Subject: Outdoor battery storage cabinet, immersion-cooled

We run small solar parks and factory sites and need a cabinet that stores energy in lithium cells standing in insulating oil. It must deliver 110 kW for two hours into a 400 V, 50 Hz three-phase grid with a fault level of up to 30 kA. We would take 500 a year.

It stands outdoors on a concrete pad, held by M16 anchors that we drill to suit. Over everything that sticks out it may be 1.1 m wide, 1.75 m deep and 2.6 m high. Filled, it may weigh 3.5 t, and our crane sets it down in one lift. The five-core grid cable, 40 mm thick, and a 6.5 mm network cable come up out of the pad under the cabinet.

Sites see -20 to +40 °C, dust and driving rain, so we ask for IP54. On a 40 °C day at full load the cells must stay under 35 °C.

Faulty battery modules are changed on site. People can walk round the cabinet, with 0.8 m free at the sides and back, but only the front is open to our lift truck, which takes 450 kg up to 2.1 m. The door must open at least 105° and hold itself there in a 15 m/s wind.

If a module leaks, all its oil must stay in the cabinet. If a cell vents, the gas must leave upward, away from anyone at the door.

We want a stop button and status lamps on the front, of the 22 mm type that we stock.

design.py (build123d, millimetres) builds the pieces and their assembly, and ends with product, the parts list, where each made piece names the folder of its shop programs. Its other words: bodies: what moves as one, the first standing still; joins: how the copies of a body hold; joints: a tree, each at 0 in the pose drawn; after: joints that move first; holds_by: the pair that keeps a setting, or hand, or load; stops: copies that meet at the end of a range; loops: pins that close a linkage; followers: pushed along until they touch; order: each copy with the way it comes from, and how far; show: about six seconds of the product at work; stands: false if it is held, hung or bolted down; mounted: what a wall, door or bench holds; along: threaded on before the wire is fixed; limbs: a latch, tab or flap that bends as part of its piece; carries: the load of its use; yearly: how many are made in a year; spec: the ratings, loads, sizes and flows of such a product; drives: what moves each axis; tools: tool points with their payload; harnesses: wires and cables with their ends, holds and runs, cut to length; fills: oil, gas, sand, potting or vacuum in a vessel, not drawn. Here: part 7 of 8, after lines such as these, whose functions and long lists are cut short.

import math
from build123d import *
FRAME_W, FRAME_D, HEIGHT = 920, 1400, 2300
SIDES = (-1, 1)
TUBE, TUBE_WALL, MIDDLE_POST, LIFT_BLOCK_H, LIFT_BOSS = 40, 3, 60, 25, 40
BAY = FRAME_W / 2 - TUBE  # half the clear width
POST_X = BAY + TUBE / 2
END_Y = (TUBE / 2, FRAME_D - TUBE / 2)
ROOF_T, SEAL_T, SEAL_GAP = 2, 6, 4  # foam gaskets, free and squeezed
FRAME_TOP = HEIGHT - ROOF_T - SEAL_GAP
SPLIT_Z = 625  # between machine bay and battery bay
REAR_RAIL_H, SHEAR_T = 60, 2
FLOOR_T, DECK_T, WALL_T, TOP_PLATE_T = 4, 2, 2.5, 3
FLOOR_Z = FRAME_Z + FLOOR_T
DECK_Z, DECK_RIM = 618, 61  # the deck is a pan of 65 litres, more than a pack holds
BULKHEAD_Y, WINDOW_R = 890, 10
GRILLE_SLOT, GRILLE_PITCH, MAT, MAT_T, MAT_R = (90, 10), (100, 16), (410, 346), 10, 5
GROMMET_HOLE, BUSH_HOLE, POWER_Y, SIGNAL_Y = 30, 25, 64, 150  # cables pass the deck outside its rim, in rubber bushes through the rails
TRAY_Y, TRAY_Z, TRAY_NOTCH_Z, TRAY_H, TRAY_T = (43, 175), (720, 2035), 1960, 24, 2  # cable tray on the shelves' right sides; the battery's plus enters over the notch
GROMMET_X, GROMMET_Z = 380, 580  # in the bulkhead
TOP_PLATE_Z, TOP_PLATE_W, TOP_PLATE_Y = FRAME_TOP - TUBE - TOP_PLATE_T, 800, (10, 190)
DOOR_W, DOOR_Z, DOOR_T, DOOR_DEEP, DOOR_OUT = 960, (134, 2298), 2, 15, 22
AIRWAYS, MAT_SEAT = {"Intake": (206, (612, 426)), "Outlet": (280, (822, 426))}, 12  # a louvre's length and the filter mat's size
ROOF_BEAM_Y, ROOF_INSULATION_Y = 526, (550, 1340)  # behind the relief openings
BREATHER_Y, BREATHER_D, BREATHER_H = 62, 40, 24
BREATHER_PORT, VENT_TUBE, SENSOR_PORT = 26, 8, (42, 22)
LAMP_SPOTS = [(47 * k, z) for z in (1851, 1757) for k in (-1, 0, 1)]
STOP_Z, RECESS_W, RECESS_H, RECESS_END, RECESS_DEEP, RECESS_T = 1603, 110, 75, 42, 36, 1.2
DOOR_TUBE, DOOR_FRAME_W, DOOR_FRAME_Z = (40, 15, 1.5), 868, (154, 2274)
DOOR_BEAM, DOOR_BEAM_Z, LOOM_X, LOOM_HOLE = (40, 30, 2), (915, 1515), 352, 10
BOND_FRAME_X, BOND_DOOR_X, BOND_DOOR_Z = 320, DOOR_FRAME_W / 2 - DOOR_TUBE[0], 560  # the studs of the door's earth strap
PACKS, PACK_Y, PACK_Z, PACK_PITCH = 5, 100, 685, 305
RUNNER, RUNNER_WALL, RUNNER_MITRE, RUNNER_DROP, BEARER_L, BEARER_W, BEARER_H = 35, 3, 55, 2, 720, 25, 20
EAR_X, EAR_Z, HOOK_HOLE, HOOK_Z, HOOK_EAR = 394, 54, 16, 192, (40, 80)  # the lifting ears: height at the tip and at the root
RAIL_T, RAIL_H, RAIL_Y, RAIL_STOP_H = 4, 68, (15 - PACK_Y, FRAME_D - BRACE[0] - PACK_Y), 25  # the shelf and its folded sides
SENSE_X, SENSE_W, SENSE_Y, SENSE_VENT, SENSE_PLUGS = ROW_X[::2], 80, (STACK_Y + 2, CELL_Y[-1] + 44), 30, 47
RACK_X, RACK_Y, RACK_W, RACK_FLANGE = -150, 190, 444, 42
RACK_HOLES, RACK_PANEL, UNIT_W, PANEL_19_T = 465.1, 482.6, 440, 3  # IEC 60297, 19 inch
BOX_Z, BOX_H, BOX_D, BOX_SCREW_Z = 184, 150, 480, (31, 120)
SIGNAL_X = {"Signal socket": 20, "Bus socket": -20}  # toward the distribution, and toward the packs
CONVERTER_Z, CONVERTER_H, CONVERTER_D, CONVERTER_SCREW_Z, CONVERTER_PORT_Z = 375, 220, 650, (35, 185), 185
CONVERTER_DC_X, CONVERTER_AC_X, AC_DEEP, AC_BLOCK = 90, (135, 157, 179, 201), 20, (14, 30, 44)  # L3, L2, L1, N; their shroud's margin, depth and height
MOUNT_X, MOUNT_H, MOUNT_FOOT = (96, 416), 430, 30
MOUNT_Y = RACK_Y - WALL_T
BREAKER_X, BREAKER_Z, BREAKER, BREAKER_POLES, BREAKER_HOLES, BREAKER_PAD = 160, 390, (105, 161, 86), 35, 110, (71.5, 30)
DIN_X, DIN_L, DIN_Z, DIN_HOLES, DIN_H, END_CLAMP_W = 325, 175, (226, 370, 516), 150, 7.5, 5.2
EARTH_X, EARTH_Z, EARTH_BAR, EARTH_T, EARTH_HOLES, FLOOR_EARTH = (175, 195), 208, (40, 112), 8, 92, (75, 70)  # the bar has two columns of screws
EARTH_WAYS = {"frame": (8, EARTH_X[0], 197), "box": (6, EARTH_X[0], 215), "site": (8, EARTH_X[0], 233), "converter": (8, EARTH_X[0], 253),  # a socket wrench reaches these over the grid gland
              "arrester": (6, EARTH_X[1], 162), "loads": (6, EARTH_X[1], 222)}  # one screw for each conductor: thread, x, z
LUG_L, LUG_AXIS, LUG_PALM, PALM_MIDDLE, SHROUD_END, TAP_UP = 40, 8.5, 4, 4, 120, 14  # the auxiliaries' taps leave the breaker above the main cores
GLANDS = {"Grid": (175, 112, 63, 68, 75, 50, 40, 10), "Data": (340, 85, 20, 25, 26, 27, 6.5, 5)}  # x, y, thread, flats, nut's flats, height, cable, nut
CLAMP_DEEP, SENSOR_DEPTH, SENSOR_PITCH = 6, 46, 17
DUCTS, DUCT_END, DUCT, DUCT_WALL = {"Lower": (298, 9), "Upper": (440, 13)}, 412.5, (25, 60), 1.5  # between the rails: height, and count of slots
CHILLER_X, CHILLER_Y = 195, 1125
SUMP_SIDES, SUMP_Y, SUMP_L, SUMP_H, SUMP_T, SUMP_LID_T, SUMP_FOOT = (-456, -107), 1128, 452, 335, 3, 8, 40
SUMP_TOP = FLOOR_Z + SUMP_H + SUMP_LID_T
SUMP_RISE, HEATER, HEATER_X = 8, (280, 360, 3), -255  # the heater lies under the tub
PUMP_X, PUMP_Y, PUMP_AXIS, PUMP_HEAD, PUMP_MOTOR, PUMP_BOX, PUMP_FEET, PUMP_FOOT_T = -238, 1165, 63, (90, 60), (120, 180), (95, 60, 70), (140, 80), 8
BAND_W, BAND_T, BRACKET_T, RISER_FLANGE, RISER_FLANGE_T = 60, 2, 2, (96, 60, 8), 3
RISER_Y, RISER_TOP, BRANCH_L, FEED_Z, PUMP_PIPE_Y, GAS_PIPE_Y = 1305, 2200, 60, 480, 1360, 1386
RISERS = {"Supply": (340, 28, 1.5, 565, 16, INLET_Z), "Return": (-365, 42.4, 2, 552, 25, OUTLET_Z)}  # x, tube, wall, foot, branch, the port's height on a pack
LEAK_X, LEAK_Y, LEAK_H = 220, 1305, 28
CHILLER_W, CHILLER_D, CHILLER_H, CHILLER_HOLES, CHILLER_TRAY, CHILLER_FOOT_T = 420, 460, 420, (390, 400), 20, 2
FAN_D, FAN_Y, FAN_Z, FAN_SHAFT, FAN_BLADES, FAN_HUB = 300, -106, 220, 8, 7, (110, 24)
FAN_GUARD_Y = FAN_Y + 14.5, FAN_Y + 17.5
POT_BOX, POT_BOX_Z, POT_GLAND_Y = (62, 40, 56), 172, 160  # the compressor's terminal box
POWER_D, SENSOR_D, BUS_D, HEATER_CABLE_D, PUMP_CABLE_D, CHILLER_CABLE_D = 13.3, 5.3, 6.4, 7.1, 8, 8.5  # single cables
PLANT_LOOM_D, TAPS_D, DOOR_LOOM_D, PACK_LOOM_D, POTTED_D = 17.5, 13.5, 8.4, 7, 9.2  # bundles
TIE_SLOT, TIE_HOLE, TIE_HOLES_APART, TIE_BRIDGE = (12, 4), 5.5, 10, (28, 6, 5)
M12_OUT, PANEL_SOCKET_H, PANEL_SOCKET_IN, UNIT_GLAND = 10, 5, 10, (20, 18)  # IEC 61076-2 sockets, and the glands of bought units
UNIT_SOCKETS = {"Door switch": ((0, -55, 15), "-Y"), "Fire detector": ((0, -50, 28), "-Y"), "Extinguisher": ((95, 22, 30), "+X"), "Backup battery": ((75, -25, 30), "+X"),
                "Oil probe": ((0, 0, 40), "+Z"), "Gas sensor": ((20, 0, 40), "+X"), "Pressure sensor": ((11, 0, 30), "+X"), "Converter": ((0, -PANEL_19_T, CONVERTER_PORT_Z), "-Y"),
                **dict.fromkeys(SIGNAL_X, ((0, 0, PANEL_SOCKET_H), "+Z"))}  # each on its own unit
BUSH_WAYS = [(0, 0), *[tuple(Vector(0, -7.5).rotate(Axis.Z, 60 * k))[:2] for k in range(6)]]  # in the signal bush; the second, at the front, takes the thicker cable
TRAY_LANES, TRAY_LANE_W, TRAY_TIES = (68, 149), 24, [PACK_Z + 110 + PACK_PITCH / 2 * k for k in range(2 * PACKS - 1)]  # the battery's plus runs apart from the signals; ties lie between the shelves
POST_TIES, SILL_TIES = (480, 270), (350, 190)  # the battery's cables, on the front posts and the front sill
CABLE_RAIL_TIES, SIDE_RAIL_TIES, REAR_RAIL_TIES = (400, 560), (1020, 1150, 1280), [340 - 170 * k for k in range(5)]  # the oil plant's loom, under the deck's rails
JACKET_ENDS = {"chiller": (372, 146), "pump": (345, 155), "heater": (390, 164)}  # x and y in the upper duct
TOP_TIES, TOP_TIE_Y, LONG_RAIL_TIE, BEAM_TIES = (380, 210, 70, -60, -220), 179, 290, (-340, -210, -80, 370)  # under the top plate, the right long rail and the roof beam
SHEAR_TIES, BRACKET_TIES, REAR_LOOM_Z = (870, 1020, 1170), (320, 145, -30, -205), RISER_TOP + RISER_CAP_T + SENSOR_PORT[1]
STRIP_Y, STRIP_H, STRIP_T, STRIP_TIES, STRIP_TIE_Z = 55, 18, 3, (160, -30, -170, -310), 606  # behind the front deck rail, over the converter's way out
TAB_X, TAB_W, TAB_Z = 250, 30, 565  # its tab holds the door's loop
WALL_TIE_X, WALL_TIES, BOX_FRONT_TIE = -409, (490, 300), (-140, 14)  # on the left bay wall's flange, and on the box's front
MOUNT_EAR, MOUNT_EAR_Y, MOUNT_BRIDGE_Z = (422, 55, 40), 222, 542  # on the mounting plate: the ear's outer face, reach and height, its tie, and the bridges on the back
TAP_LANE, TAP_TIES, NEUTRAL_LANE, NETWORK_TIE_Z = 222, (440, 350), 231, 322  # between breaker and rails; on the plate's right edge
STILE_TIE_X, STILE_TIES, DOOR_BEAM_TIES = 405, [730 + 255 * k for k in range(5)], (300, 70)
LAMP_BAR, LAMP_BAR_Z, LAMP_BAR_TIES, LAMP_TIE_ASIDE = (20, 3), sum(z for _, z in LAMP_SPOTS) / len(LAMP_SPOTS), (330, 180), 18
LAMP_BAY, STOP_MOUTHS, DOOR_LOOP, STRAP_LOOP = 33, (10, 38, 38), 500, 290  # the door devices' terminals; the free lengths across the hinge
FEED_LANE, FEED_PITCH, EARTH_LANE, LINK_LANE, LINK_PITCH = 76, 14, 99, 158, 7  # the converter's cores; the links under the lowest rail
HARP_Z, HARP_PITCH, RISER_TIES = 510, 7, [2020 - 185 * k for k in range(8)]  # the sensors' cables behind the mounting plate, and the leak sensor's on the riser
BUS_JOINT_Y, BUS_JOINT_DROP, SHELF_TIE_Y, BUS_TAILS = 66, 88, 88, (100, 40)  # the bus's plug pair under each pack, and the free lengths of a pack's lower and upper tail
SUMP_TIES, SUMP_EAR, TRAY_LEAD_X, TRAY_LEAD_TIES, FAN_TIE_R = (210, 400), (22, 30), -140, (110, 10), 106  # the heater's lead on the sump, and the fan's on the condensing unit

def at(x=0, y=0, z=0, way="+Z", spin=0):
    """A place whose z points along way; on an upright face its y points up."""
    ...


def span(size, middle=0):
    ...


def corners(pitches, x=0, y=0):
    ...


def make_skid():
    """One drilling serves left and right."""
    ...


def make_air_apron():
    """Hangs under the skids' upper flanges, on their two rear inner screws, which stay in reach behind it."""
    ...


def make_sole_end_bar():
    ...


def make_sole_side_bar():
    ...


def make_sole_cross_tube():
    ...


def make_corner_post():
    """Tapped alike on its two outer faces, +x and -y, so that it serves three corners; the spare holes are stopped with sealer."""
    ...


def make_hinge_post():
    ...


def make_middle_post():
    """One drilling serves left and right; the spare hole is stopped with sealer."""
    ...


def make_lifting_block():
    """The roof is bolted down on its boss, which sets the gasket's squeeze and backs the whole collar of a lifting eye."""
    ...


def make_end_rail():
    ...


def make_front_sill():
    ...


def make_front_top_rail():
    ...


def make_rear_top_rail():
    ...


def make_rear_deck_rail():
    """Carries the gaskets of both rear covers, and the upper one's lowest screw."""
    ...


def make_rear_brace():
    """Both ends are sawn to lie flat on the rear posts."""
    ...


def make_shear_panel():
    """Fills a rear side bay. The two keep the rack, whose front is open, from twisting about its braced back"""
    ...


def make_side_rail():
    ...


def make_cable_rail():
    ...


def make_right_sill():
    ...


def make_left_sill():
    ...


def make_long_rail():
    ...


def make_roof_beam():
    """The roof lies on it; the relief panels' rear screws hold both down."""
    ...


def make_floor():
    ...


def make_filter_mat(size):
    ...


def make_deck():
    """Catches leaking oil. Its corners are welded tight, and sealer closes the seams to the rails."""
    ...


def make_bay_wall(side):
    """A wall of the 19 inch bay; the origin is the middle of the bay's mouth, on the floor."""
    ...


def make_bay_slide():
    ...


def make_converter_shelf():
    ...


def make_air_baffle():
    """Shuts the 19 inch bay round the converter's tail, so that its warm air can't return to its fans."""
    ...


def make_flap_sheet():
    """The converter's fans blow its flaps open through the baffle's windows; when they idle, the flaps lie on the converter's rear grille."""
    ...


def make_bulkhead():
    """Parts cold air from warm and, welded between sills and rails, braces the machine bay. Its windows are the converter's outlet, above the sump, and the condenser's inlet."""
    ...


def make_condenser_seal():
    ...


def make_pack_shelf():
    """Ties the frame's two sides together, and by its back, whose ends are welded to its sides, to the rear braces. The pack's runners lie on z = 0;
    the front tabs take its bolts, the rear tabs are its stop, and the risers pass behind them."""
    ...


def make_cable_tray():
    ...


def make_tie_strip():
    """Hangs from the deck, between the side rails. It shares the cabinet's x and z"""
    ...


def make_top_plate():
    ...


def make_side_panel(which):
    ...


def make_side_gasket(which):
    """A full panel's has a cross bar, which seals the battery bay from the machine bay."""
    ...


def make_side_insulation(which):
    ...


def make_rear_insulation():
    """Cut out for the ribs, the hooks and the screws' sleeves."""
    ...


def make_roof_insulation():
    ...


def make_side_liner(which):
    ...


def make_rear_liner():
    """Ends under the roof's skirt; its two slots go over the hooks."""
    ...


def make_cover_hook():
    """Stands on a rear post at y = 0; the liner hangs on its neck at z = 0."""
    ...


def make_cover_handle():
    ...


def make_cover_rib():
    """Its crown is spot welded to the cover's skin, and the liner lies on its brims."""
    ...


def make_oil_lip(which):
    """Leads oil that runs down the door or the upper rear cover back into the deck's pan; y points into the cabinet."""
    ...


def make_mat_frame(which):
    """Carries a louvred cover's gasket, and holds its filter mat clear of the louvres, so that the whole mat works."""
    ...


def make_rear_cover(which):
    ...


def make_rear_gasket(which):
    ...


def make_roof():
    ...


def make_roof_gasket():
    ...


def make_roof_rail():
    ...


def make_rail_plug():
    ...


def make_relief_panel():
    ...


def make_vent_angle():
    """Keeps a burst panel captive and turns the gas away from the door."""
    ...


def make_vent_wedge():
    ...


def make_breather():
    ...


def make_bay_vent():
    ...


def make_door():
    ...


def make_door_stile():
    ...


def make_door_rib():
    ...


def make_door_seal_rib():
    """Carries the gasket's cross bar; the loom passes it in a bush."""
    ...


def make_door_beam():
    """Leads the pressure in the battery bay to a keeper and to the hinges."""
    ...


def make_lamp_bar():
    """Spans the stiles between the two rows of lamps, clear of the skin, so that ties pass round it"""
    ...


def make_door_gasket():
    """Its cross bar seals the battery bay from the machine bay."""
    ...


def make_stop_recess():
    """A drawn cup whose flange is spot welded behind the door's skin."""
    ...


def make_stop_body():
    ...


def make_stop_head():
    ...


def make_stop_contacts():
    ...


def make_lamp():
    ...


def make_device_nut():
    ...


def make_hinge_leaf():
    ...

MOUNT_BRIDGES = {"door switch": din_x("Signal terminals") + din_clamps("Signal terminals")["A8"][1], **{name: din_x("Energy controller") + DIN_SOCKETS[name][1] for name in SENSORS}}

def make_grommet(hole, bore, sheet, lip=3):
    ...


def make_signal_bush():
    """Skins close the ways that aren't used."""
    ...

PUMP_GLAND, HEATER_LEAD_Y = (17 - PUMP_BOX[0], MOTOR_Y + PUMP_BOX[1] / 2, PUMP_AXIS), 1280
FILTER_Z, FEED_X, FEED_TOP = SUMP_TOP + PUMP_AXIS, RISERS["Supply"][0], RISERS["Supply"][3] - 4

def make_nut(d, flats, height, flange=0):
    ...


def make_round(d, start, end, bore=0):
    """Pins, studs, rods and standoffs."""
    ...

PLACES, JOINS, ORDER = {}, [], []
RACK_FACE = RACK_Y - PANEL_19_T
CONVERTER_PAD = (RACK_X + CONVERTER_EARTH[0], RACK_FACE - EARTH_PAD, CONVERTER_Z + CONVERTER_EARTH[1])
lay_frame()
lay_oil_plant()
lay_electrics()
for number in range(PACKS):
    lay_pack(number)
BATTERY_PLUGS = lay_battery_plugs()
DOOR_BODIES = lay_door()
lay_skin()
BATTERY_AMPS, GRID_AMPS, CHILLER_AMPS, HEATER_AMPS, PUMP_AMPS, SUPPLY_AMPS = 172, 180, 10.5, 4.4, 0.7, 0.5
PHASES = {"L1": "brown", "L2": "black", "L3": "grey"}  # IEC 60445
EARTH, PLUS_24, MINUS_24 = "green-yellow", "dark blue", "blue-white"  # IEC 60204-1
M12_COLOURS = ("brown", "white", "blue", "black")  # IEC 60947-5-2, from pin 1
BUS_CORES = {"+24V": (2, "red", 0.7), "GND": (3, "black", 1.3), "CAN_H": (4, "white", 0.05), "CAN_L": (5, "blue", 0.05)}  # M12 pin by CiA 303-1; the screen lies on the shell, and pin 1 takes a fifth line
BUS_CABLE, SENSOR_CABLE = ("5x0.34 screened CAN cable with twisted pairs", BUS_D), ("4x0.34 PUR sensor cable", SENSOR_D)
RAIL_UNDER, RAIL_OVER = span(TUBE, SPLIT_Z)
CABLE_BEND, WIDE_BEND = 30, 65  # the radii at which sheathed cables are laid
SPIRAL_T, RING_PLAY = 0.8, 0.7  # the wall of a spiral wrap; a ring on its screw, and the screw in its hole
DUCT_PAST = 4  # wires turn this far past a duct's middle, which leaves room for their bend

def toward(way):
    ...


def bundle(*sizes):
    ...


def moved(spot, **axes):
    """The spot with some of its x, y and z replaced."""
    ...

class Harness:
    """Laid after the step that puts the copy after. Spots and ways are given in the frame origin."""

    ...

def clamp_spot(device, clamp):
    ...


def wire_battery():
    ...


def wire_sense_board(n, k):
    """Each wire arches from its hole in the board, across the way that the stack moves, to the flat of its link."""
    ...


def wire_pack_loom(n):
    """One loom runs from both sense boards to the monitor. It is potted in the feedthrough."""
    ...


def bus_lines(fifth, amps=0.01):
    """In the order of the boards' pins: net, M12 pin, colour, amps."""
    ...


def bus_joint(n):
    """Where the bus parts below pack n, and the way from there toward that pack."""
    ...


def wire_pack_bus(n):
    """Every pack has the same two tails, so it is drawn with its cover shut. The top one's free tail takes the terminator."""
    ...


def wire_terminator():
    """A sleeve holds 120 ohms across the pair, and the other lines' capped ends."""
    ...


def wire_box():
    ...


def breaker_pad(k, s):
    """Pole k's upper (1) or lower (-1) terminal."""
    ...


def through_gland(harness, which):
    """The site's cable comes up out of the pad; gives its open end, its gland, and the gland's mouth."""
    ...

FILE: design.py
def wire_grid():
    lug_y, port_z, front = MOUNT_Y - BREAKER_PAD[1] - LUG_AXIS, CONVERTER_Z + CONVERTER_PORT_Z, RACK_FACE - AC_BLOCK[1]
    bar_y, up = MOUNT_Y - EARTH_T - 6, Vector(0, 0, 1)

    grid = Harness("Grid cable", "Cable lug-3")
    site, gland, mouth = through_gland(grid, "Grid")
    strip = grid.loose_end("strip", "strip", mouth + up * 4, along="+Z")
    grid.lay(site, gland, strip)
    cores = [*[(net, colour, GRID_AMPS, 70) for net, colour in PHASES.items()], ("N", "light blue", 60, 35), ("PE", EARTH, 0, 35)]
    grid.cable("5x70 XLPE power cable", GLANDS["Grid"][6], site, strip, [(net, pin, pin, f"{colour} {size} mm2", amps) for pin, (net, colour, amps, size) in enumerate(cores, 1)])
    ends = [grid.lug(net, "Grid breaker-1", 8, breaker_pad(k, -1), "-Z") for k, net in enumerate(PHASES)] + [grid.clamp("Neutral terminal", "site"), grid.earth("site", "-X")]
    ways = [[mouth + up * 24, moved(grid.spots[end], y=lug_y, z=BREAKER_Z - SHROUD_END - 18)] for end in ends[:3]]
    neutral, z = grid.spots[ends[3]], EARTH_WAYS["site"][2]
    ways += [[mouth + up * 24, (NEUTRAL_LANE, mouth.Y, 255), moved(neutral, z=310)], [moved(mouth, z=z), moved(mouth, x=EARTH_LANE, z=z), (EARTH_LANE, bar_y, z)]]  # the earth core is the longest
    for pin, (end, way, (net, colour, amps, size)) in enumerate(zip(ends, ways, cores), 1):
        grid.dress(strip, *way, end)
        grid.wire(net, f"{strip}.{pin}", end, f"{size} mm2 {colour} XLPE", amps)

    feed = Harness("Converter feed", "Cable lug-3")
    for k, (net, colour) in enumerate(PHASES.items()):
        pad, x, y = breaker_pad(k, 1), RACK_X + CONVERTER_AC_X[2 - k], FEED_LANE - FEED_PITCH * k
        lug = feed.end(f"{net} lug", "Grid breaker-1", "ring M8", moved(pad, y=lug_y) + up * LUG_L, "+Z", row="-Y", drawn=f"Cable lug-{k + 1}")
        ferrule = feed.end(net, "Converter-1", "ferrule", (x, front + AC_DEEP, port_z), "-Y")
        feed.single(f"{net}_LOAD", f"70 mm2 {colour} silicone", GRID_AMPS, lug, (pad.X, lug_y, port_z), (pad.X, y, port_z), (x, y, port_z), ferrule)
    start, y = feed.clamp("Neutral terminal", "converter"), RACK_FACE - AC_BLOCK[1] / 2
    ferrule = feed.end("N", "Converter-1", "ferrule", (RACK_X + CONVERTER_AC_X[3] + AC_BLOCK[0] - AC_DEEP, y, port_z), "+X")
    spot = feed.spots[start]
    feed.single("N", "35 mm2 light blue", 60, start, spot + up * 18, moved(spot, x=NEUTRAL_LANE) + up * 38, moved(spot, x=NEUTRAL_LANE, z=470), (NEUTRAL_LANE, y, port_z), ferrule)

    bonds = Harness("Earth conductors", "Cable lug-3")
    ring, z = bonds.lug("converter", "Converter-1", 8, CONVERTER_PAD, "+X"), EARTH_WAYS["converter"][2]
    bonds.single("PE", f"35 mm2 {EARTH}", 0, bonds.earth("converter", "-X"), (EARTH_LANE, bar_y, z), (EARTH_LANE, bar_y, CONVERTER_PAD[2]), ring)
    ring, z = bonds.lug("floor", "Floor-1", 8, (*FLOOR_EARTH, FLOOR_Z), "+Y", "+Z"), EARTH_WAYS["frame"][2]
    bonds.single("PE", f"35 mm2 {EARTH}", 0, bonds.earth("frame", "-X"), (125, bar_y, z), (FLOOR_EARTH[0], bar_y, FLOOR_Z + 6), ring)
    ring = bonds.lug("box", "Box front-1", 6, (RACK_X + RACK_HOLES / 2, RACK_FACE, BOX_Z + BOX_SCREW_Z[0]), "+X")
    bonds.single("PE", f"16 mm2 {EARTH}", 0, bonds.earth("box", "-X"), ring)

    # The taps are short, double insulated and tied, as IEC 61439-1 asks of conductors ahead of their fuses.
    taps = Harness("Auxiliary taps", "Surge arrester-1")
    upper, lower = taps.ties("plate", "Mounting plate-1", [(TAP_LANE, MOUNT_Y, z) for z in TAP_TIES], "-Y", "-Z", TAPS_D)
    taps.dress(upper, lower)
    for k, ((net, colour), amps) in enumerate(zip(PHASES.items(), (CHILLER_AMPS, HEATER_AMPS, SUPPLY_AMPS))):
        pad, notch, x, z = breaker_pad(k, 1) - Vector(0, LUG_PALM, 0), lug_y - TAP_UP, TAP_LANE - 3, BREAKER_Z + SHROUD_END + 20
        ring, clamp, y = taps.ring(net, f"Cable lug-{k + 1}", pad, (0, -1, 1), "-Y", after=f"Cable lug-{k + 1}"), taps.clamp("Surge arrester", net), notch - 12 * (2 - k)
        taps.dress(ring, moved(pad, y=notch) + up * (pad.Y - notch), (pad.X, notch, z), *[(pad.X + BREAKER_POLES, y, z)] * (k < 1), (x, y + 10 * k, z), taps.spots[upper] + Vector(-3, 0, 25), upper)
        taps.dress(lower, taps.spots[lower] - up * (34 - 4 * k), taps.spots[clamp] + up * (32 - 4 * k), clamp)
        taps.wire(f"{net}_LOAD", ring, clamp, f"10 mm2 {colour} silicone", amps + PUMP_AMPS)


def wire_panel():
    mains, feeds = Harness("Panel mains", "Upper duct-1"), (("Cooling fuses", "1", CHILLER_AMPS), ("Cooling fuses", "3", HEATER_AMPS), ("Supply fuse", "1", SUPPLY_AMPS))

    def link(net, size, amps, start, end, z):
        mains.single(net, size, amps, start, moved(mains.spots[start], z=z), moved(mains.spots[end], z=z), end)

    for k, ((net, colour), (*fuse, amps)) in enumerate(zip(PHASES.items(), feeds)):
        for twin, load, current in (("a", ("Pump breaker", net), PUMP_AMPS), ("b", fuse, amps)):
            link(f"{net}_LOAD", f"6 mm2 {colour} silicone", current, mains.clamp("Surge arrester", net + twin), mains.clamp(*load), LINK_LANE - LINK_PITCH * k)
        mains.ducted("Lower", f"{net}_GUARDED", "1.5 mm2 black", PUMP_AMPS, ("Pump breaker", f"T{k + 1}"), ("Pump contactor", net))
    for load, fuse, line, neutral, way, size, amps in (("Chiller contactor", ("Cooling fuses", "2"), "1", "3", "N8", 2.5, CHILLER_AMPS),
                                                       ("Heater contactor", ("Cooling fuses", "4"), "1", "3", "N7", 1.5, HEATER_AMPS),
                                                       ("Control supply", ("Supply fuse", "2"), "L", "N", "N6", 1.5, SUPPLY_AMPS)):
        mains.ducted("Lower", f"{load.split()[0].upper()}_FUSED", f"{size} mm2 black", amps, fuse, (load, line))
        mains.ducted("Lower", "N", f"{size} mm2 light blue", amps, ("Power terminals", way), (load, neutral))
    mains.ducted("Lower", "PE", f"1.5 mm2 {EARTH}", 0, ("Power terminals", "PE8"), ("Control supply", "PE"))
    link("N", "4 mm2 light blue", CHILLER_AMPS, mains.clamp("Neutral terminal", "loads"), mains.clamp("Power terminals", "N4"), DUCTS["Upper"][0] - DUCT[0] + 3)
    spots, up = mains.spots, Vector(0, 0, 1)
    start, end = mains.clamp("Neutral terminal", "arrester"), mains.clamp("Surge arrester", "N")
    mains.single("N", "10 mm2 light blue silicone", 0, start, spots[start] - up * 18, spots[end] + up * 36, end)
    start, end = mains.clamp("Surge arrester", "PE"), mains.earth("arrester", "+X")
    mains.single("PE", f"16 mm2 {EARTH}", 0, start, moved(spots[start], z=spots[end].Z), end)
    start, end = mains.clamp("Power terminals", "PE7"), mains.earth("loads", "+X")
    mains.single("PE", f"4 mm2 {EARTH}", 0, start, moved(spots[start], z=295), moved(spots[start], x=NEUTRAL_LANE, z=275), moved(spots[end], x=NEUTRAL_LANE) - Vector(0, 3, 0), end)

    # In the signal terminals, bridges join the columns that carry +24V (rear 1, 4, 7, 9), GND (rear 2, 3, 5, 6, 8) and SAFE (front 3, 6, 9).
    control, terminals, relay, plc, supply = Harness("Panel control", "Upper duct-1"), "Signal terminals", "Safety relay", "Energy controller", "Control supply"
    lines = [("+24V", 2.5, (supply, "+"), (terminals, "C9")), ("GND", 2.5, (supply, "0V"), (terminals, "C8")), ("MAINS", 0.01, (supply, "OK"), (plc, "MAINS")),
             ("+24V", 0.7, (terminals, "C7"), (plc, "L+")), ("GND", 1, (terminals, "C6"), (plc, "M")), ("SAFE", 0.4, (terminals, "D9"), (plc, "1L")),
             ("DOOR", 0.01, (terminals, "D7"), (plc, "DOOR")), ("+24V", 1.1, (terminals, "C4"), (relay, "13")), ("RUN", 1.1, (relay, "14"), (terminals, "D8")),
             ("HEALTHY", 0.1, (plc, "HEALTHY"), (relay, "A1")), ("GND", 0.1, (terminals, "C5"), (relay, "A2")), ("ARM", 0.01, (plc, "ARM"), (relay, "41")),
             ("STOPPED", 0.01, (relay, "Y32"), (plc, "STOPPED"))]
    for k, load in enumerate(("Pump", "Chiller", "Heater"), 1):
        lines += [(f"{load.upper()}_COIL", 0.15, (plc, f"Q{k}"), (f"{load} contactor", "A1")), ("GND", 0.15, (plc, f"M{k}"), (f"{load} contactor", "A2"))]
    for net, amps, start, end in lines:
        control.ducted("Upper", net, f"0.75 mm2 {MINUS_24 if net == 'GND' else PLUS_24}", amps, start, end)
    for port, columns, prefix in ((1, ("D1", "D2"), ""), (2, ("D4", "D5"), "CONVERTER_")):
        start, end = control.clamp(terminals, *columns), control.clamp(plc, f"H{port}", f"L{port}")
        control.duct("Upper", start, end, cover="twisted")
        for column, line in zip(columns, "HL"):
            control.wire(f"{prefix}CAN_{line}", f"{start}.{column}", f"{end}.{line}{port}", f"0.34 mm2 {BUS_CORES['CAN_' + line][1]}", 0.05)
    for net, colour, clamp, z in zip(("TRIP", "GND"), (PLUS_24, MINUS_24), ((relay, "42"), (terminals, "C3")), span(5, DUCTS["Upper"][0])):
        lead = control.end(f"shunt trip {net}", "Grid breaker-1", "lead", (BREAKER_X + BREAKER[0] / 2, clamp_spot(relay, "42").Y, z), "+X")
        end = control.clamp(*clamp)
        control.duct("Upper", lead, end)
        control.wire(net, lead, end, f"0.75 mm2 {colour}", 0.01)


def sensor_cable(harness, start, end, nets, kind=SENSOR_CABLE):
    harness.cable(*kind, start, end, [(net, pin, pin, colour, 0.05) for pin, (net, colour) in enumerate(zip(nets.split(), M12_COLOURS), 1) if net != "-"])


def over_plate(harness, name, start):
    """From a rail device's top, over the mounting plate's edge, to a bridge on its back."""
    bridge = harness.tie(f"{name} bridge", "Mounting plate-1", (MOUNT_BRIDGES[name], RACK_Y + TIE_BRIDGE[2], MOUNT_BRIDGE_Z), "+Y", "-Z", SENSOR_D)
    return start, *[moved(harness.spots[step], z=DECK_Z - 2 * SENSOR_D + 2) for step in (start, bridge)], bridge


def sensor_port(harness, name):
    return harness.socket(name, "pluggable 3.81 4", fitted_in_place=True, keyed="by coding pins")

def wire_plant():
    loom, duct_z, up = Harness("Plant loom", "Cable lug-3"), DUCTS["Upper"][0], Vector(0, 0, 1)
    spots, back, across = loom.spots, Vector(0, 30, 0), Vector(30, 0, 0)
    ear = loom.tie("ear", "Mounting plate-1", (MOUNT_EAR[0], MOUNT_EAR_Y, duct_z), "+X", "+Y", PLANT_LOOM_D)
    front = loom.ties("front rail", "Cable rail-2", [(POST_X, y, RAIL_UNDER) for y in CABLE_RAIL_TIES], "-Z", "+Y", PLANT_LOOM_D)
    grommet = loom.hold("grommet", (GROMMET_X, BULKHEAD_Y + WALL_T / 2, GROMMET_Z), "+Y", by="Cable grommet-1")
    right = loom.ties("right rail", "Side rail-2", [(POST_X, y, RAIL_UNDER) for y in SIDE_RAIL_TIES], "-Z", "+Y", PLANT_LOOM_D)
    rear = loom.ties("rear rail", "Rear deck rail-1", [(x, END_Y[1], RAIL_UNDER) for x in REAR_RAIL_TIES], "-Z", "-X", PUMP_CABLE_D)
    left = loom.ties("left rail", "Side rail-1", [(-POST_X, y, RAIL_UNDER) for y in SIDE_RAIL_TIES[:0:-1]], "-Z", "-Y", PUMP_CABLE_D)
    loom.lay(ear, spots[ear] + back, spots[front[0]] - back, *front, spots[front[1]] + back, moved(spots[grommet], y=FRAME_D / 2), grommet, spots[grommet] + back, spots[right[0]] - back, *right,
             spots[right[-1]] + back, spots[rear[0]] + across, *rear, spots[rear[-1]] - across, spots[left[0]] + back, *left, bend=WIDE_BEND, cover="ties")

    def load(name, kind, d, end, amps, *cores):
        """The jacket ends in the upper duct, and the cores go on to the contactor and the earth terminal."""
        strip, size = loom.loose_end(f"{name} strip", "strip", (*JACKET_ENDS[name], duct_z + DUCT_PAST), along="+X"), kind.split("x")[1].split()[0]
        loom.lay(strip, moved(spots[strip], x=spots[ear].X), ear)
        loom.cable(kind, d, strip, end, [(net, pin, pin, colour, amps * (net != "PE")) for pin, (net, colour, *_) in enumerate(cores, 1)])
        for pin, (net, colour, *clamp) in enumerate(cores, 1):
            start = loom.clamp(*clamp)
            loom.duct("Upper", start, strip)
            loom.wire(net, start, f"{strip}.{pin}", f"{size} mm2 {colour}", amps * (net != "PE"))

    def single_phase(name, earth):
        return (f"{name.upper()}_L", "brown", f"{name} contactor", "2"), (f"{name.upper()}_N", "light blue", f"{name} contactor", "4"), ("PE", EARTH, "Power terminals", earth)

    def terminal_box(name, unit, wall, out, deep):
        """Gives the unit's gland and the terminals behind it."""
        gland = loom.hold(f"{name} gland", wall + toward(out) * UNIT_GLAND[1] / 2, out, by=unit)
        return gland, loom.end(name, unit, "ferrule", wall - toward(out) * deep, out, row="+Z", pitch=9)

    gland, pump = terminal_box("pump", "Oil pump-1", Vector(PUMP_X, PUMP_Y, SUMP_TOP) + PUMP_GLAND, "+Y", PUMP_BOX[1] - 3)
    turn_y = spots[gland].Y + 45
    loom.lay(left[-1], moved(spots[left[-1]], y=turn_y), moved(spots[gland], y=turn_y), gland, pump)
    load("pump", "4x1.5 oil-proof cable", PUMP_CABLE_D, pump, PUMP_AMPS,
         *[(f"PUMP_{pole}", colour, "Pump contactor", f"T{k}") for k, (pole, colour) in enumerate(zip("UVW", PHASES.values()), 1)], ("PE", EARTH, "Power terminals", "PE1"))

    chiller = Vector(CHILLER_X, CHILLER_Y, FLOOR_Z)
    gland, box = terminal_box("chiller", "Chiller frame-1", chiller + (POT_BOX[0] / 2, POT_GLAND_Y, POT_BOX_Z), "+X", POT_BOX[0] - 3)
    post = loom.tie("post", "Corner post-3", (POST_X, FRAME_D - TUBE, POST_TIES[0]), "-Y", "-Z", CHILLER_CABLE_D)
    loom.lay(right[-1], spots[right[-1]] + back, spots[post] + up * 40, post, spots[post] - up * 50, moved(spots[gland], x=BAY), gland, box)  # the free bend takes the compressor's shaking
    load("chiller", "3x2.5 oil-proof cable", CHILLER_CABLE_D, box, CHILLER_AMPS, *single_phase("Chiller", "PE2"))

    # The heater's own lead ends in a plug between the sump's two ears, so that the sump comes out with it.
    lead = Harness("Heater lead", "Oil heater-1")
    low, high = [(SUMP_SIDES[1] + SUMP_EAR[0] - HEATER_CABLE_D, SUMP_Y + SUMP_L / 2, z) for z in SUMP_TIES]
    ears = lead.tie("ear", "Rear sump end-1", low, "+Y", "+Z", HEATER_CABLE_D), loom.tie("sump ear", "Rear sump end-1", high, "+Y", "-Z", HEATER_CABLE_D)
    middle, cores = (lead.spots[ears[0]] + spots[ears[1]]) / 2, single_phase("Heater", "PE3")
    plug = lead.loose_end("plug", "M12 power 3", middle, out="-Z", mates="Plant loom.heater", after="Cable lug-3")
    socket = loom.loose_end("heater", "M12 power 3", middle, out="+Z", mates="Heater lead.plug")
    root = lead.end("mat", "Oil heater-1", "mould", (HEATER_X + HEATER[0] / 2, HEATER_LEAD_Y, FLOOR_Z + SUMP_RISE / 2), "+X")
    lead.lay(root, lead.spots[root] + across * 1.2, moved(middle, z=FLOOR_Z + 2 * SUMP_RISE), ears[0], plug)
    lead.cable("3x1.5 silicone cable", HEATER_CABLE_D, root, plug, [(net, pin, pin, colour, HEATER_AMPS * (net != "PE")) for pin, (net, colour, *_) in enumerate(cores, 1)])
    corner = moved(spots[rear[2]], x=middle.X) - up * 12
    loom.lay(rear[2], corner, corner - up * 100, spots[ears[1]] + up * 30, ears[1], socket)
    load("heater", "3x1.5 oil-proof cable", HEATER_CABLE_D, socket, HEATER_AMPS, *cores)

    *way, bridge = over_plate(loom, "probe", sensor_port(loom, "probe"))
    probe = loom.m12("probe", "Oil probe", exit=back - across / 2)
    loom.lay(*way, bridge, spots[bridge] - up * 45, spots[bridge] + Vector(0, 70, -45), spots[front[0]] - back * 1.5, front[0])
    loom.lay(left[-1], spots[left[-1]] - back, loom.backs[probe] + back - across / 2, probe)
    sensor_cable(loom, way[0], probe, "PROBE_24V OIL_HEAT GND OIL_LEVEL", ("4x0.25 screened PUR cable", SENSOR_D))

    fan = Harness("Fan lead", "Chiller frame-1", at(*chiller))  # the condensing unit comes with it
    tray = fan.ties("tray", "Chiller frame-1", [(TRAY_LEAD_X, y, CHILLER_TRAY) for y in TRAY_LEAD_TIES[::-1]], "+Z", "+Y", HEATER_CABLE_D)
    hub, arm = Vector(0, FAN_Y, FAN_Z), toward((-1, 0, -1))
    motor = fan.end("motor", "Chiller frame-1", "mould", hub + arm * FAN_HUB[0] / 2 + Vector(0, 25, 0), arm)
    bracket = fan.tie("bracket", "Chiller frame-1", moved(hub + arm * FAN_TIE_R, y=FAN_GUARD_Y[1]), "+Y", arm, HEATER_CABLE_D)
    box = fan.end("box", "Chiller frame-1", "mould", (-POT_BOX[0] / 2, POT_GLAND_Y, POT_BOX_Z), "-X")
    fan.lay(motor, bracket, fan.spots[bracket] + arm * 70, moved(fan.spots[tray[0]], y=FAN_Y + 30), *tray, moved(fan.spots[tray[0]], y=POT_GLAND_Y), moved(fan.spots[box], x=TRAY_LEAD_X), box)
    fan.cable("3x1.5 oil-proof cable", HEATER_CABLE_D, box, motor, [(net, pin, pin, colour, 1.6 * (net != "PE")) for pin, (net, colour, *_) in enumerate(single_phase("Chiller", ""), 1)])


def bush_way(harness, name, s, k):
    u, v = BUSH_WAYS[k]
    return harness.hold(f"{name} bush", (s * POST_X + u, SIGNAL_Y + v, SPLIT_Z), "+Z", by=f"Signal bush-{SIDES.index(s) + 1}")


def wire_sensors():
    loom, up, across = Harness("Sensor loom", "Backup battery-1"), Vector(0, 0, 1), Vector(1, 0, 0)
    spots, all_d = loom.spots, bundle(BUS_D, *6 * [SENSOR_D])
    tray = loom.ties("tray", "Cable tray-1", [(BAY + TRAY_T, TRAY_LANES[1], z) for z in TRAY_TIES], "+X", "+Z", all_d)
    fork = loom.hold("fork", moved(spots[tray[-1]], z=TOP_PLATE_Z - 150), "+Z")
    top = loom.ties("top plate", "Top plate-1", [(x, TOP_TIE_Y, TOP_PLATE_Z) for x in TOP_TIES], "-Z", "-X", BUS_D)
    rail = loom.tie("long rail", "Long rail-2", (POST_X, LONG_RAIL_TIE, FRAME_TOP - TUBE), "-Z", "+Y", SENSOR_D)
    beam = loom.tie("beam", "Roof beam-1", (BEAM_TIES[-1], ROOF_BEAM_Y, HEIGHT - ROOF_T - TUBE), "-Z", "+Y", SENSOR_D)
    side = loom.ties("shear panel", "Shear panel-2", [(POST_X - SHEAR_T / 2, y, REAR_LOOM_Z) for y in SHEAR_TIES], "-X", "+Y", SENSOR_D)
    back = loom.ties("bracket", "Riser bracket-1", [(x, FRAME_D - TUBE - BRACKET_T, REAR_LOOM_Z) for x in BRACKET_TIES], "-Y", "-X", SENSOR_D)
    riser = loom.ties("riser", "Supply riser-1", [(FEED_X, RISER_Y + RISERS["Supply"][1] / 2, z) for z in RISER_TIES], "+Y", "-Z", SENSOR_D)
    ahead = Vector(0, 30, 0)
    loom.lay(*tray, fork)
    loom.lay(fork, spots[fork] + up * 30, moved(spots[top[0]], x=spots[fork].X), *top)
    loom.lay(fork, spots[fork] + up * 60, spots[rail] - ahead * 2, rail, spots[rail] + ahead, spots[beam] - ahead, beam,
             moved(spots[beam], y=FRAME_D / 2 + 30, z=REAR_LOOM_Z), spots[side[0]] - ahead, *side)

    def rise(name, k):
        bush = bush_way(loom, name, 1, k)
        loom.lay(bush, moved(spots[bush], z=RAIL_OVER + 25), spots[tray[0]] - up * 30, tray[0])
        return bush

    switch = loom.clamp("Signal terminals", "A7", "B7", "B8", "B9")
    for level, (name, k) in enumerate((("extinguisher", 5), ("detector", 6), ("leak", 4), ("hydrogen", 0), ("pressure", 3), ("door switch", 2))):
        *way, bridge = over_plate(loom, name, switch if name == "door switch" else sensor_port(loom, name))
        bush, low = rise(name, k), moved(spots[bridge], z=HARP_Z - HARP_PITCH * level)
        loom.lay(*way, bridge, low, moved(low, x=spots[bush].X), moved(spots[bush], z=low.Z + 60), bush, bend=CABLE_BEND + HARP_PITCH * level)

    end = loom.m12("extinguisher", "Extinguisher")
    loom.lay(fork, spots[fork] + up * 30, moved(spots[end], x=POST_X), end)
    sensor_cable(loom, "extinguisher port", end, "RELEASE RELEASE_RETURN GND RELEASED")
    end = loom.m12("detector", "Fire detector", exit="+X")
    loom.lay(top[3], spots[top[3]] - across * 25, loom.backs[end] + across * 25, end)
    sensor_cable(loom, "detector port", end, "DETECTOR_24V GAS_ALARM GND FIRE_ALARM")
    end = loom.m12("door switch", "Door switch")
    loom.lay(top[4], spots[top[4]] - across * 20, moved(spots[end], y=TOP_TIE_Y + 18), end)
    loom.cable(*SENSOR_CABLE, switch, end, zip(("+24V", "DOOR", "RUN", "SAFE"), ("A7", "B7", "B8", "B9"), (1, 2, 3, 4), M12_COLOURS, (0.01, 0.01, 1.1, 1.1)))
    end = loom.m12("pressure", "Pressure sensor")
    loom.lay(side[-1], moved(spots[end], x=spots[side[-1]].X), end)
    sensor_cable(loom, "pressure port", end, "PRESSURE_24V - PRESSURE -")
    end = loom.m12("hydrogen", "Gas sensor")
    loom.lay(side[-1], spots[side[-1]] + ahead, moved(spots[back[0]], x=BAY - 10) - up * 12, *back, spots[back[-1]] - across * 20, spots[end] + across * 60, end)
    sensor_cable(loom, "hydrogen port", end, "HYDROGEN_24V - GND HYDROGEN")
    end = loom.end("leak", "Leak sensor-1", "mould", (LEAK_X + 12, LEAK_Y, DECK_Z + DECK_T + LEAK_H - 10), "+X")
    loom.lay(side[-1], spots[side[-1]] + ahead, moved(spots[riser[0]], x=BAY) + up * 110, spots[riser[0]] + up * 30, *riser,
             spots[riser[-1]] - up * 60, spots[end] + across * 50, end)
    sensor_cable(loom, "leak port", end, "LEAK_24V - GND LEAK")

    mouth = Plane(PLACES["Backup battery"][0] * at(*UNIT_SOCKETS["Backup battery"][0], "+X"))
    end = loom.end("battery", "Backup battery-1", "Mini-Fit 2x2", mouth.origin, mouth.z_dir, row="+Y")
    loom.lay(top[1], spots[top[1]] - across * 25, spots[end] + across * 35, end)
    bush = rise("battery", 1)
    strip = loom.loose_end("battery strip", "strip", (DUCT_END, spots[bush].Y, DUCTS["Upper"][0] + DUCT_PAST), along="+X")
    loom.lay(strip, moved(spots[strip], x=POST_X + 5), spots[bush] - up * 60, bush)
    cores = list(zip(("BACKUP_PLUS", "BACKUP_MINUS", "BACKUP_NTC1", "BACKUP_NTC2"), ("B+", "B0", "T1", "T2"), ("red", "black", "white", "yellow"), (2.5, 2.5, 0.01, 0.01)))
    loom.cable("4x0.75 control cable", BUS_D, strip, end, [(net, pin, pin, colour, amps) for pin, (net, _, colour, amps) in enumerate(cores, 1)])
    for pin, (net, clamp, colour, amps) in enumerate(cores, 1):
        start = loom.clamp("Control supply", clamp)
        loom.duct("Upper", start, strip)
        loom.wire(net, start, f"{strip}.{pin}", f"0.75 mm2 {colour}", amps)


def wire_data():
    """The box's cables go round the converter by the left wall, so that either unit is drawn without the other's."""
    loom, up, across = Harness("Box and converter cables", "Cable lug-3"), Vector(0, 0, 1), Vector(1, 0, 0)
    spots, strip = loom.spots, loom.ties("strip", "Tie strip-1", [(x, STRIP_Y + STRIP_T, STRIP_TIE_Z) for x in STRIP_TIES], "+Y", "-X", BUS_D)
    wall = loom.ties("wall", "Left bay wall-1", [(WALL_TIE_X, RACK_Y, z) for z in WALL_TIES], "-Y", "-Z", BUS_D)
    front = loom.tie("box front", "Box front-1", (RACK_X + BOX_FRONT_TIE[0], RACK_FACE, BOX_Z + BOX_FRONT_TIE[1]), "-Y", "+X", BUS_D)
    loom.lay(*strip, moved(spots[strip[-1]], x=WALL_TIE_X), moved(spots[wall[0]], z=STRIP_TIE_Z - 50), *wall, spots[wall[-1]] - up * 35, spots[front] - across * 55, front, bend=WIDE_BEND)
    converter = loom.m12("converter", "Converter", 5)
    loom.lay(strip[1], spots[strip[1]] - across * 25, moved(spots[converter], y=FEED_LANE), converter)
    box, bus = (loom.m12(piece, piece, 5, exit=(-1, 0, z)) for piece, z in zip(SIGNAL_X, (-1, 0)))
    loom.lay(front, spots[front] + across * 25, loom.backs[box] - (across + up) * 30, box)
    loom.lay(front, spots[front] + across * 25, loom.backs[bus] - across * 25, bus)
    for end, first, prefix in ((box, 1, ""), (converter, 4, "CONVERTER_")):
        clamps = [f"{tier}{first + k}" for tier, k in (("A", 0), ("A", 1), ("B", 0), ("B", 1), ("B", 2))]
        start = loom.clamp("Signal terminals", *clamps)
        loom.lay(start, moved(spots[start], z=STRIP_TIE_Z), spots[strip[0]] + across * 45, strip[0])
        loom.cable(*BUS_CABLE, start, end, [(prefix * ("CAN" in net) + net, clamp, pin, colour, 0.05 if prefix else amps) for clamp, (net, pin, colour, amps) in zip(clamps, bus_lines("SAFE", 0.65))])

    (spot, way), bush, slant = bus_joint(0), bush_way(loom, "bus", -1, 1), Vector(-30, 18, 0)
    joint = loom.loose_end("joint", "Micro-Fit 2x3", spot, out=-way, mates="Pack 1 lower tail.joint", after=f"@pack {PACKS}", fitted_in_place=True)
    shelf = loom.tie("shelf", "Pack shelf-1", (RAIL_T / 2 - BAY, SHELF_TIE_Y, PACK_Z + RUNNER_DROP + 2 * EAR_Z - RAIL_H - RAIL_T), "+Z", slant, BUS_D)
    loom.lay(joint, spot - way * 45, spots[shelf] - slant, shelf, spots[shelf] + slant * 1.1, moved(spots[bush], z=PACK_Z), bush, moved(spots[bush], z=RAIL_UNDER - 25), spots[wall[0]] + up * 25, wall[0])
    loom.cable(*BUS_CABLE, bus, joint, [(net, cup, pin, colour, min(amps, 0.2)) for pin, (net, cup, colour, amps) in enumerate(bus_lines("ADDRESS"), 1)])

    line = Harness("Network cable", "Cable lug-3")
    site, gland, mouth = through_gland(line, "Data")
    edge, port = line.tie("plate", "Mounting plate-1", (MOUNT_X[1], MOUNT_Y + WALL_T / 2, NETWORK_TIE_Z), "+X", "+Z", GLANDS["Data"][6]), line.socket("network", "RJ45", fitted_in_place=True)
    tie, plug = line.spots[edge], line.spots[port]
    line.lay(site, gland, mouth + up * 35, moved(tie, y=mouth.Y + 10, z=DIN_Z[0]), tie - up * 30, edge, tie + up * 25, moved(tie, y=plug.Y, z=400), plug - up * 42, port)
    line.cable("Cat6", GLANDS["Data"][6], site, port)


def wire_door():
    """The loom hangs in a loop between the frame's tab and the door's bush; the earth strap has a loop of its own, nearer the hinge."""
    loom, up, across = Harness("Door loom", "Stay pin-1"), Vector(0, 0, 1), Vector(1, 0, 0)
    spots, tubes, core = loom.spots, DOOR_T + DOOR_TUBE[1] - DOOR_OUT, 1.7
    skin, common = tubes - DOOR_TUBE[1] / 2, f"0.5 mm2 {MINUS_24} flex"

    def wrapped(wires):
        return bundle(*wires * [core]) + 2 * SPIRAL_T

    tab = loom.tie("tab", "Tie strip-1", (TAB_X, STRIP_Y + STRIP_T, TAB_Z), "+Y", "-Z", DOOR_LOOM_D)
    lamps, stop = loom.socket("lamps", "pluggable 3.81 7", fitted_in_place=True), loom.socket("stop", "pluggable 5.08 4", fitted_in_place=True)
    for port, z in ((lamps, 603), (stop, 592)):
        loom.dress(port, moved(spots[port], z=z), moved(spots[tab], z=z), tab)
    bush = loom.hold("bush", (LOOM_X, skin, SPLIT_Z), "+Z", by="Loom bush-1")
    loom.run(tab, DOOR_LOOP, (TAB_X, STRIP_Y, 420), ((TAB_X + LOOM_X) / 2, END_Y[0], 370), (LOOM_X, skin, 420), bush, cover="spiral")
    stile = [loom.tie(f"stile {k + 1}", "Door stile-2", (STILE_TIE_X, tubes, z), "+Y", "+Z", DOOR_LOOM_D if z < STOP_Z else wrapped(7)) for k, z in enumerate(STILE_TIES)]
    loom.dress(bush, (LOOM_X, skin, RAIL_OVER + 12), moved(spots[stile[0]], x=LOOM_X + 15, z=RAIL_OVER + 35), spots[stile[0]] - up * 15, *stile[:-1], cover="spiral")

    beam = loom.ties("beam", "Door beam-2", [(x, DOOR_T + DOOR_BEAM[1] / 2 - DOOR_OUT, DOOR_BEAM_Z[1] + DOOR_BEAM[0] / 2) for x in DOOR_BEAM_TIES], "+Z", "-X", wrapped(4))
    contacts = Vector(0, RECESS_DEEP + STOP_MOUTHS[2] - DOOR_OUT, STOP_Z)
    fork = loom.hold("fork", contacts + Vector(25, 0, -45), "+Z")
    loom.dress(stile[-2], spots[stile[-2]] + up * 60, spots[beam[0]] + across * 30, *beam, moved(spots[beam[1]], x=45), spots[fork] - up * 15, fork, cover="spiral")
    for k, (x, z) in enumerate(corners(STOP_MOUTHS)):
        end = loom.end(f"contact {k // 2 + 1}{k % 2 + 1}", "Stop button contacts-1", "ferrule", contacts + Vector(x, 0, z - math.copysign(CLAMP_DEEP, z)), (0, 0, z))
        bend = contacts + Vector(x, 0, z + math.copysign(7 - x / 4, z))
        loom.dress(fork, moved(bend, x=spots[fork].X), bend, end)
        loom.wire(f"STOP_{end.split()[1]}", f"{stop}.{k + 1}", end, f"0.5 mm2 {PLUS_24} flex", 0.05)

    bar = loom.ties("bar", "Lamp bar-1", [(x, tubes, LAMP_BAR_Z) for x in LAMP_BAR_TIES], "+Y", "-X", wrapped(7))
    splice = loom.loose_end("commons", "splice", spots[bar[-1]] - across * 55, along="-X", body="door")
    columns = sorted({x for x, _ in LAMP_SPOTS}, reverse=True)
    ties = [loom.tie(f"column {k + 1}", "Lamp bar-1", (x + LAMP_TIE_ASIDE, tubes, LAMP_BAR_Z), "+Y", "-X", bundle(*4 * (len(columns) - k) * [core])) for k, x in enumerate(columns)]
    loom.dress(*stile[-2:], moved(spots[stile[-1]], z=LAMP_BAR_Z), *bar, splice, cover="spiral")
    loom.dress(splice, *ties)
    loom.wire("LAMP_COMMON", f"{lamps}.7", splice, common, 0.15)
    for k, (x, z) in enumerate(LAMP_SPOTS, 1):
        end, tie = loom.end(f"lamp {k}", f"Lamp-{k}", "ferrule", (x, LAMP_BAY - DOOR_OUT, z), "+Y", row="+X", pitch=10), ties[columns.index(x)]
        loom.dress(tie, moved(spots[tie], x=x), (x, 36, (z + 2 * LAMP_BAR_Z) / 3), (x, 36, z), end)
        loom.wire(f"LAMP_{k}", f"{lamps}.{k}", f"{end}.1", f"0.5 mm2 {PLUS_24} flex", 0.02)
        loom.wire("LAMP_COMMON", splice, f"{end}.2", common, 0.02)

    strap = Harness("Door earth strap", "Stay pin-1")  # both studs are masked for the coat
    frame = strap.end("frame", "Earth stud-1", "ring M6", (BOND_FRAME_X, END_Y[0], RAIL_UNDER), "+X", row="-Z")
    door = strap.end("door", "Earth stud-3", "ring M6", (BOND_DOOR_X, skin, BOND_DOOR_Z), "-Z", row="-X")
    strap.run(frame, STRAP_LOOP, (BOND_FRAME_X + 25, END_Y[0], 520), (BOND_DOOR_X - 25, 0, 460), door)
    strap.wire("PE", frame, door, f"6 mm2 {EARTH} flex")


def wire_vent():
    tube, ahead = Harness("Vent tube", "Backup battery-1"), Vector(0, -40, 0)
    sensor = tube.end("sensor", "Gas sensor-1", "fitting", (RISERS["Return"][0], RISER_Y - SENSOR_PORT[0], REAR_LOOM_Z), "-Y")
    breather = tube.end("breather", "Breather-1", "fitting", (0, BREATHER_Y + 9, HEIGHT - BREATHER_PORT), "+Y", after="@roof")
    side = tube.ties("shear panel", "Shear panel-1", [(SHEAR_T / 2 - POST_X, y, REAR_LOOM_Z) for y in SHEAR_TIES[::-1]], "+X", "-Y", VENT_TUBE)
    beam = tube.ties("beam", "Roof beam-1", [(x, ROOF_BEAM_Y, HEIGHT - ROOF_T - TUBE) for x in BEAM_TIES[:-1]], "-Z", "+X", VENT_TUBE)
    plate, spots = tube.tie("top plate", "Top plate-1", (0, TOP_TIE_Y - TOP_PLATE_T, TOP_PLATE_Z + TOP_PLATE_T), "+Z", "-Y", VENT_TUBE), tube.spots
    tube.lay(sensor, spots[sensor] + ahead * 0.6, spots[side[0]] - ahead * 0.6, *side, spots[side[-1]] + ahead, (TUBE / 2 - BAY, FRAME_D / 2 + 40, REAR_LOOM_Z), moved(spots[beam[0]], x=TUBE / 2 - BAY),
             *beam)
    tube.lay(beam[-1], moved(spots[beam[-1]], x=0), spots[plate] - ahead * 2, plate, spots[plate] + ahead / 2, spots[breather] - ahead / 2, breather, bend=WIDE_BEND)
    tube.cable("PU hose 8x6", VENT_TUBE, sensor, breather)


for number in range(PACKS):
    for board_number in range(len(SENSE_X)):
        wire_sense_board(number, board_number)
    wire_pack_loom(number)
    wire_pack_bus(number)
for wiring in (wire_terminator, wire_battery, wire_box, wire_grid, wire_panel, wire_plant, wire_sensors, wire_data, wire_door, wire_vent):
    wiring()


def copies(piece, part):
    return [spot * part for spot in PLACES[piece]]


if __name__ == "__main__":
    assembly = Compound(children=[
        *copies("Skid", make_skid()),  # Skid
        *copies("Earth stud", make_round(6, 0, 20)),  # Earth stud
        *copies("Earth nut", make_nut(6, 10, 5.2)),  # Earth nut
        *copies("Air apron", make_air_apron()),  # Air apron
        *copies("Sole end bar", make_sole_end_bar()),  # Sole end bar
        *copies("Sole side bar", make_sole_side_bar()),  # Sole side bar
        *copies("Sole cross tube", make_sole_cross_tube()),  # Sole cross tube
        *copies("Corner post", make_corner_post()),  # Corner post
        *copies("Hinge post", make_hinge_post()),  # Hinge post
        *copies("Middle post", make_middle_post()),  # Middle post
        *copies("Lifting block", make_lifting_block()),  # Lifting block
        *copies("End rail", make_end_rail()),  # End rail
        *copies("Front sill", make_front_sill()),  # Front sill
        *copies("Front top rail", make_front_top_rail()),  # Front top rail

        *copies("Rear top rail", make_rear_top_rail()),  # Rear top rail
        *copies("Rear deck rail", make_rear_deck_rail()),  # Rear deck rail
        *copies("Rear brace", make_rear_brace()),  # Rear brace
        *copies("Shear panel", make_shear_panel()),  # Shear panel
        *copies("Side rail", make_side_rail()),  # Side rail
        *copies("Cable rail", make_cable_rail()),  # Cable rail
        *copies("Left sill", make_left_sill()),  # Left sill
        *copies("Right sill", make_right_sill()),  # Right sill
        *copies("Long rail", make_long_rail()),  # Long rail
        *copies("Roof beam", make_roof_beam()),  # Roof beam
        *copies("Floor", make_floor()),  # Floor
        *copies("Front filter mat", make_filter_mat(MAT)),  # Front filter mat
        *copies("Deck", make_deck()),  # Deck
        *copies("Left bay wall", make_bay_wall(-1)),  # Left bay wall
        *copies("Right bay wall", make_bay_wall(1)),  # Right bay wall
        *copies("Bay slide", make_bay_slide()),  # Bay slide
        *copies("Converter shelf", make_converter_shelf()),  # Converter shelf
        *copies("Air baffle", make_air_baffle()),  # Air baffle
        *copies("Flap sheet", make_flap_sheet()),  # Flap sheet
        *copies("Bulkhead", make_bulkhead()),  # Bulkhead
        *copies("Condenser seal", make_condenser_seal()),  # Condenser seal
        *copies("Pack shelf", make_pack_shelf()),  # Pack shelf
        *copies("Cable tray", make_cable_tray()),  # Cable tray
        *copies("Tie strip", make_tie_strip()),  # Tie strip
        *copies("Top plate", make_top_plate()),  # Top plate
        *copies("Cable grommet", make_grommet(GROMMET_HOLE, PLANT_LOOM_D, WALL_T)),  # Cable grommet
        *copies("Power bush", make_grommet(BUSH_HOLE, POWER_D, TUBE)),  # Power bush
        *copies("Signal bush", make_signal_bush()),  # Signal bush
        *copies("Side panel", make_side_panel("Side")),  # Side panel
        *copies("Side gasket", make_side_gasket("Side")),  # Side gasket
        *copies("Side insulation", make_side_insulation("Side")),  # Side insulation
        *copies("Side liner", make_side_liner("Side")),  # Side liner
        *copies("Short panel", make_side_panel("Short")),  # Short panel
        *copies("Short gasket", make_side_gasket("Short")),  # Short gasket
        *copies("Short insulation", make_side_insulation("Short")),  # Short insulation
        *copies("Short liner", make_side_liner("Short")),  # Short liner
        *copies("Intake panel", make_side_panel("Intake")),  # Intake panel
        *copies("Intake gasket", make_side_gasket("Intake")),  # Intake gasket
        *copies("Intake frame", make_mat_frame("Intake")),  # Intake frame
        *copies("Intake filter mat", make_filter_mat(AIRWAYS["Intake"][1])),  # Intake filter mat
        *copies("Rear insulation", make_rear_insulation()),  # Rear insulation
        *copies("Rear liner", make_rear_liner()),  # Rear liner
        *copies("Outlet frame", make_mat_frame("Outlet")),  # Outlet frame
        *copies("Rear filter mat", make_filter_mat(AIRWAYS["Outlet"][1])),  # Rear filter mat
        *copies("Lower rear cover", make_rear_cover("Lower")),  # Lower rear cover
        *copies("Upper rear cover", make_rear_cover("Upper")),  # Upper rear cover
        *copies("Cover rib", make_cover_rib()),  # Cover rib
        *copies("Cover hook", make_cover_hook()),  # Cover hook
        *copies("Cover handle", make_cover_handle()),  # Cover handle
        *copies("Rear lip", make_oil_lip("Rear")),  # Rear lip
        *copies("Corner lip", make_oil_lip("Corner")),  # Corner lip
        *copies("Lower rear gasket", make_rear_gasket("Lower")),  # Lower rear gasket
        *copies("Upper rear gasket", make_rear_gasket("Upper")),  # Upper rear gasket
        *copies("Roof", make_roof()),  # Roof
        *copies("Roof gasket", make_roof_gasket()),  # Roof gasket
        *copies("Roof insulation", make_roof_insulation()),  # Roof insulation
        *copies("Roof rail", make_roof_rail()),  # Roof rail
        *copies("Rail plug", make_rail_plug()),  # Rail plug
        *copies("Relief panel", make_relief_panel()),  # Relief panel
        *copies("Vent angle", make_vent_angle()),  # Vent angle
        *copies("Vent wedge", make_vent_wedge()),  # Vent wedge
        *copies("Breather", make_breather()),  # Breather
        *copies("Bay vent", make_bay_vent()),  # Bay vent
        *copies("Door", make_door()),  # Door
        *copies("Door stile", make_door_stile()),  # Door stile
        *copies("Door rib", make_door_rib()),  # Door rib
        *copies("Door seal rib", make_door_seal_rib()),  # Door seal rib
        *copies("Loom bush", make_grommet(LOOM_HOLE, DOOR_LOOM_D, DOOR_TUBE[0], lip=1.5)),  # Loom bush
        *copies("Door beam", make_door_beam()),  # Door beam
        *copies("Lamp bar", make_lamp_bar()),  # Lamp bar
        *copies("Door lip", make_oil_lip("Door")),  # Door lip
        *copies("Door gasket", make_door_gasket()),  # Door gasket
        *copies("Stop recess", make_stop_recess()),  # Stop recess
        *copies("Stop button body", make_stop_body()),  # Stop button body
        *copies("Stop button head", make_stop_head()),  # Stop button head
        *copies("Stop button contacts", make_stop_contacts()),  # Stop button contacts
        *copies("Lamp", make_lamp()),  # Lamp
        *copies("Device nut", make_device_nut()),  # Device nut
        *copies("Hinge leaf", make_hinge_leaf()),  # Hinge leaf
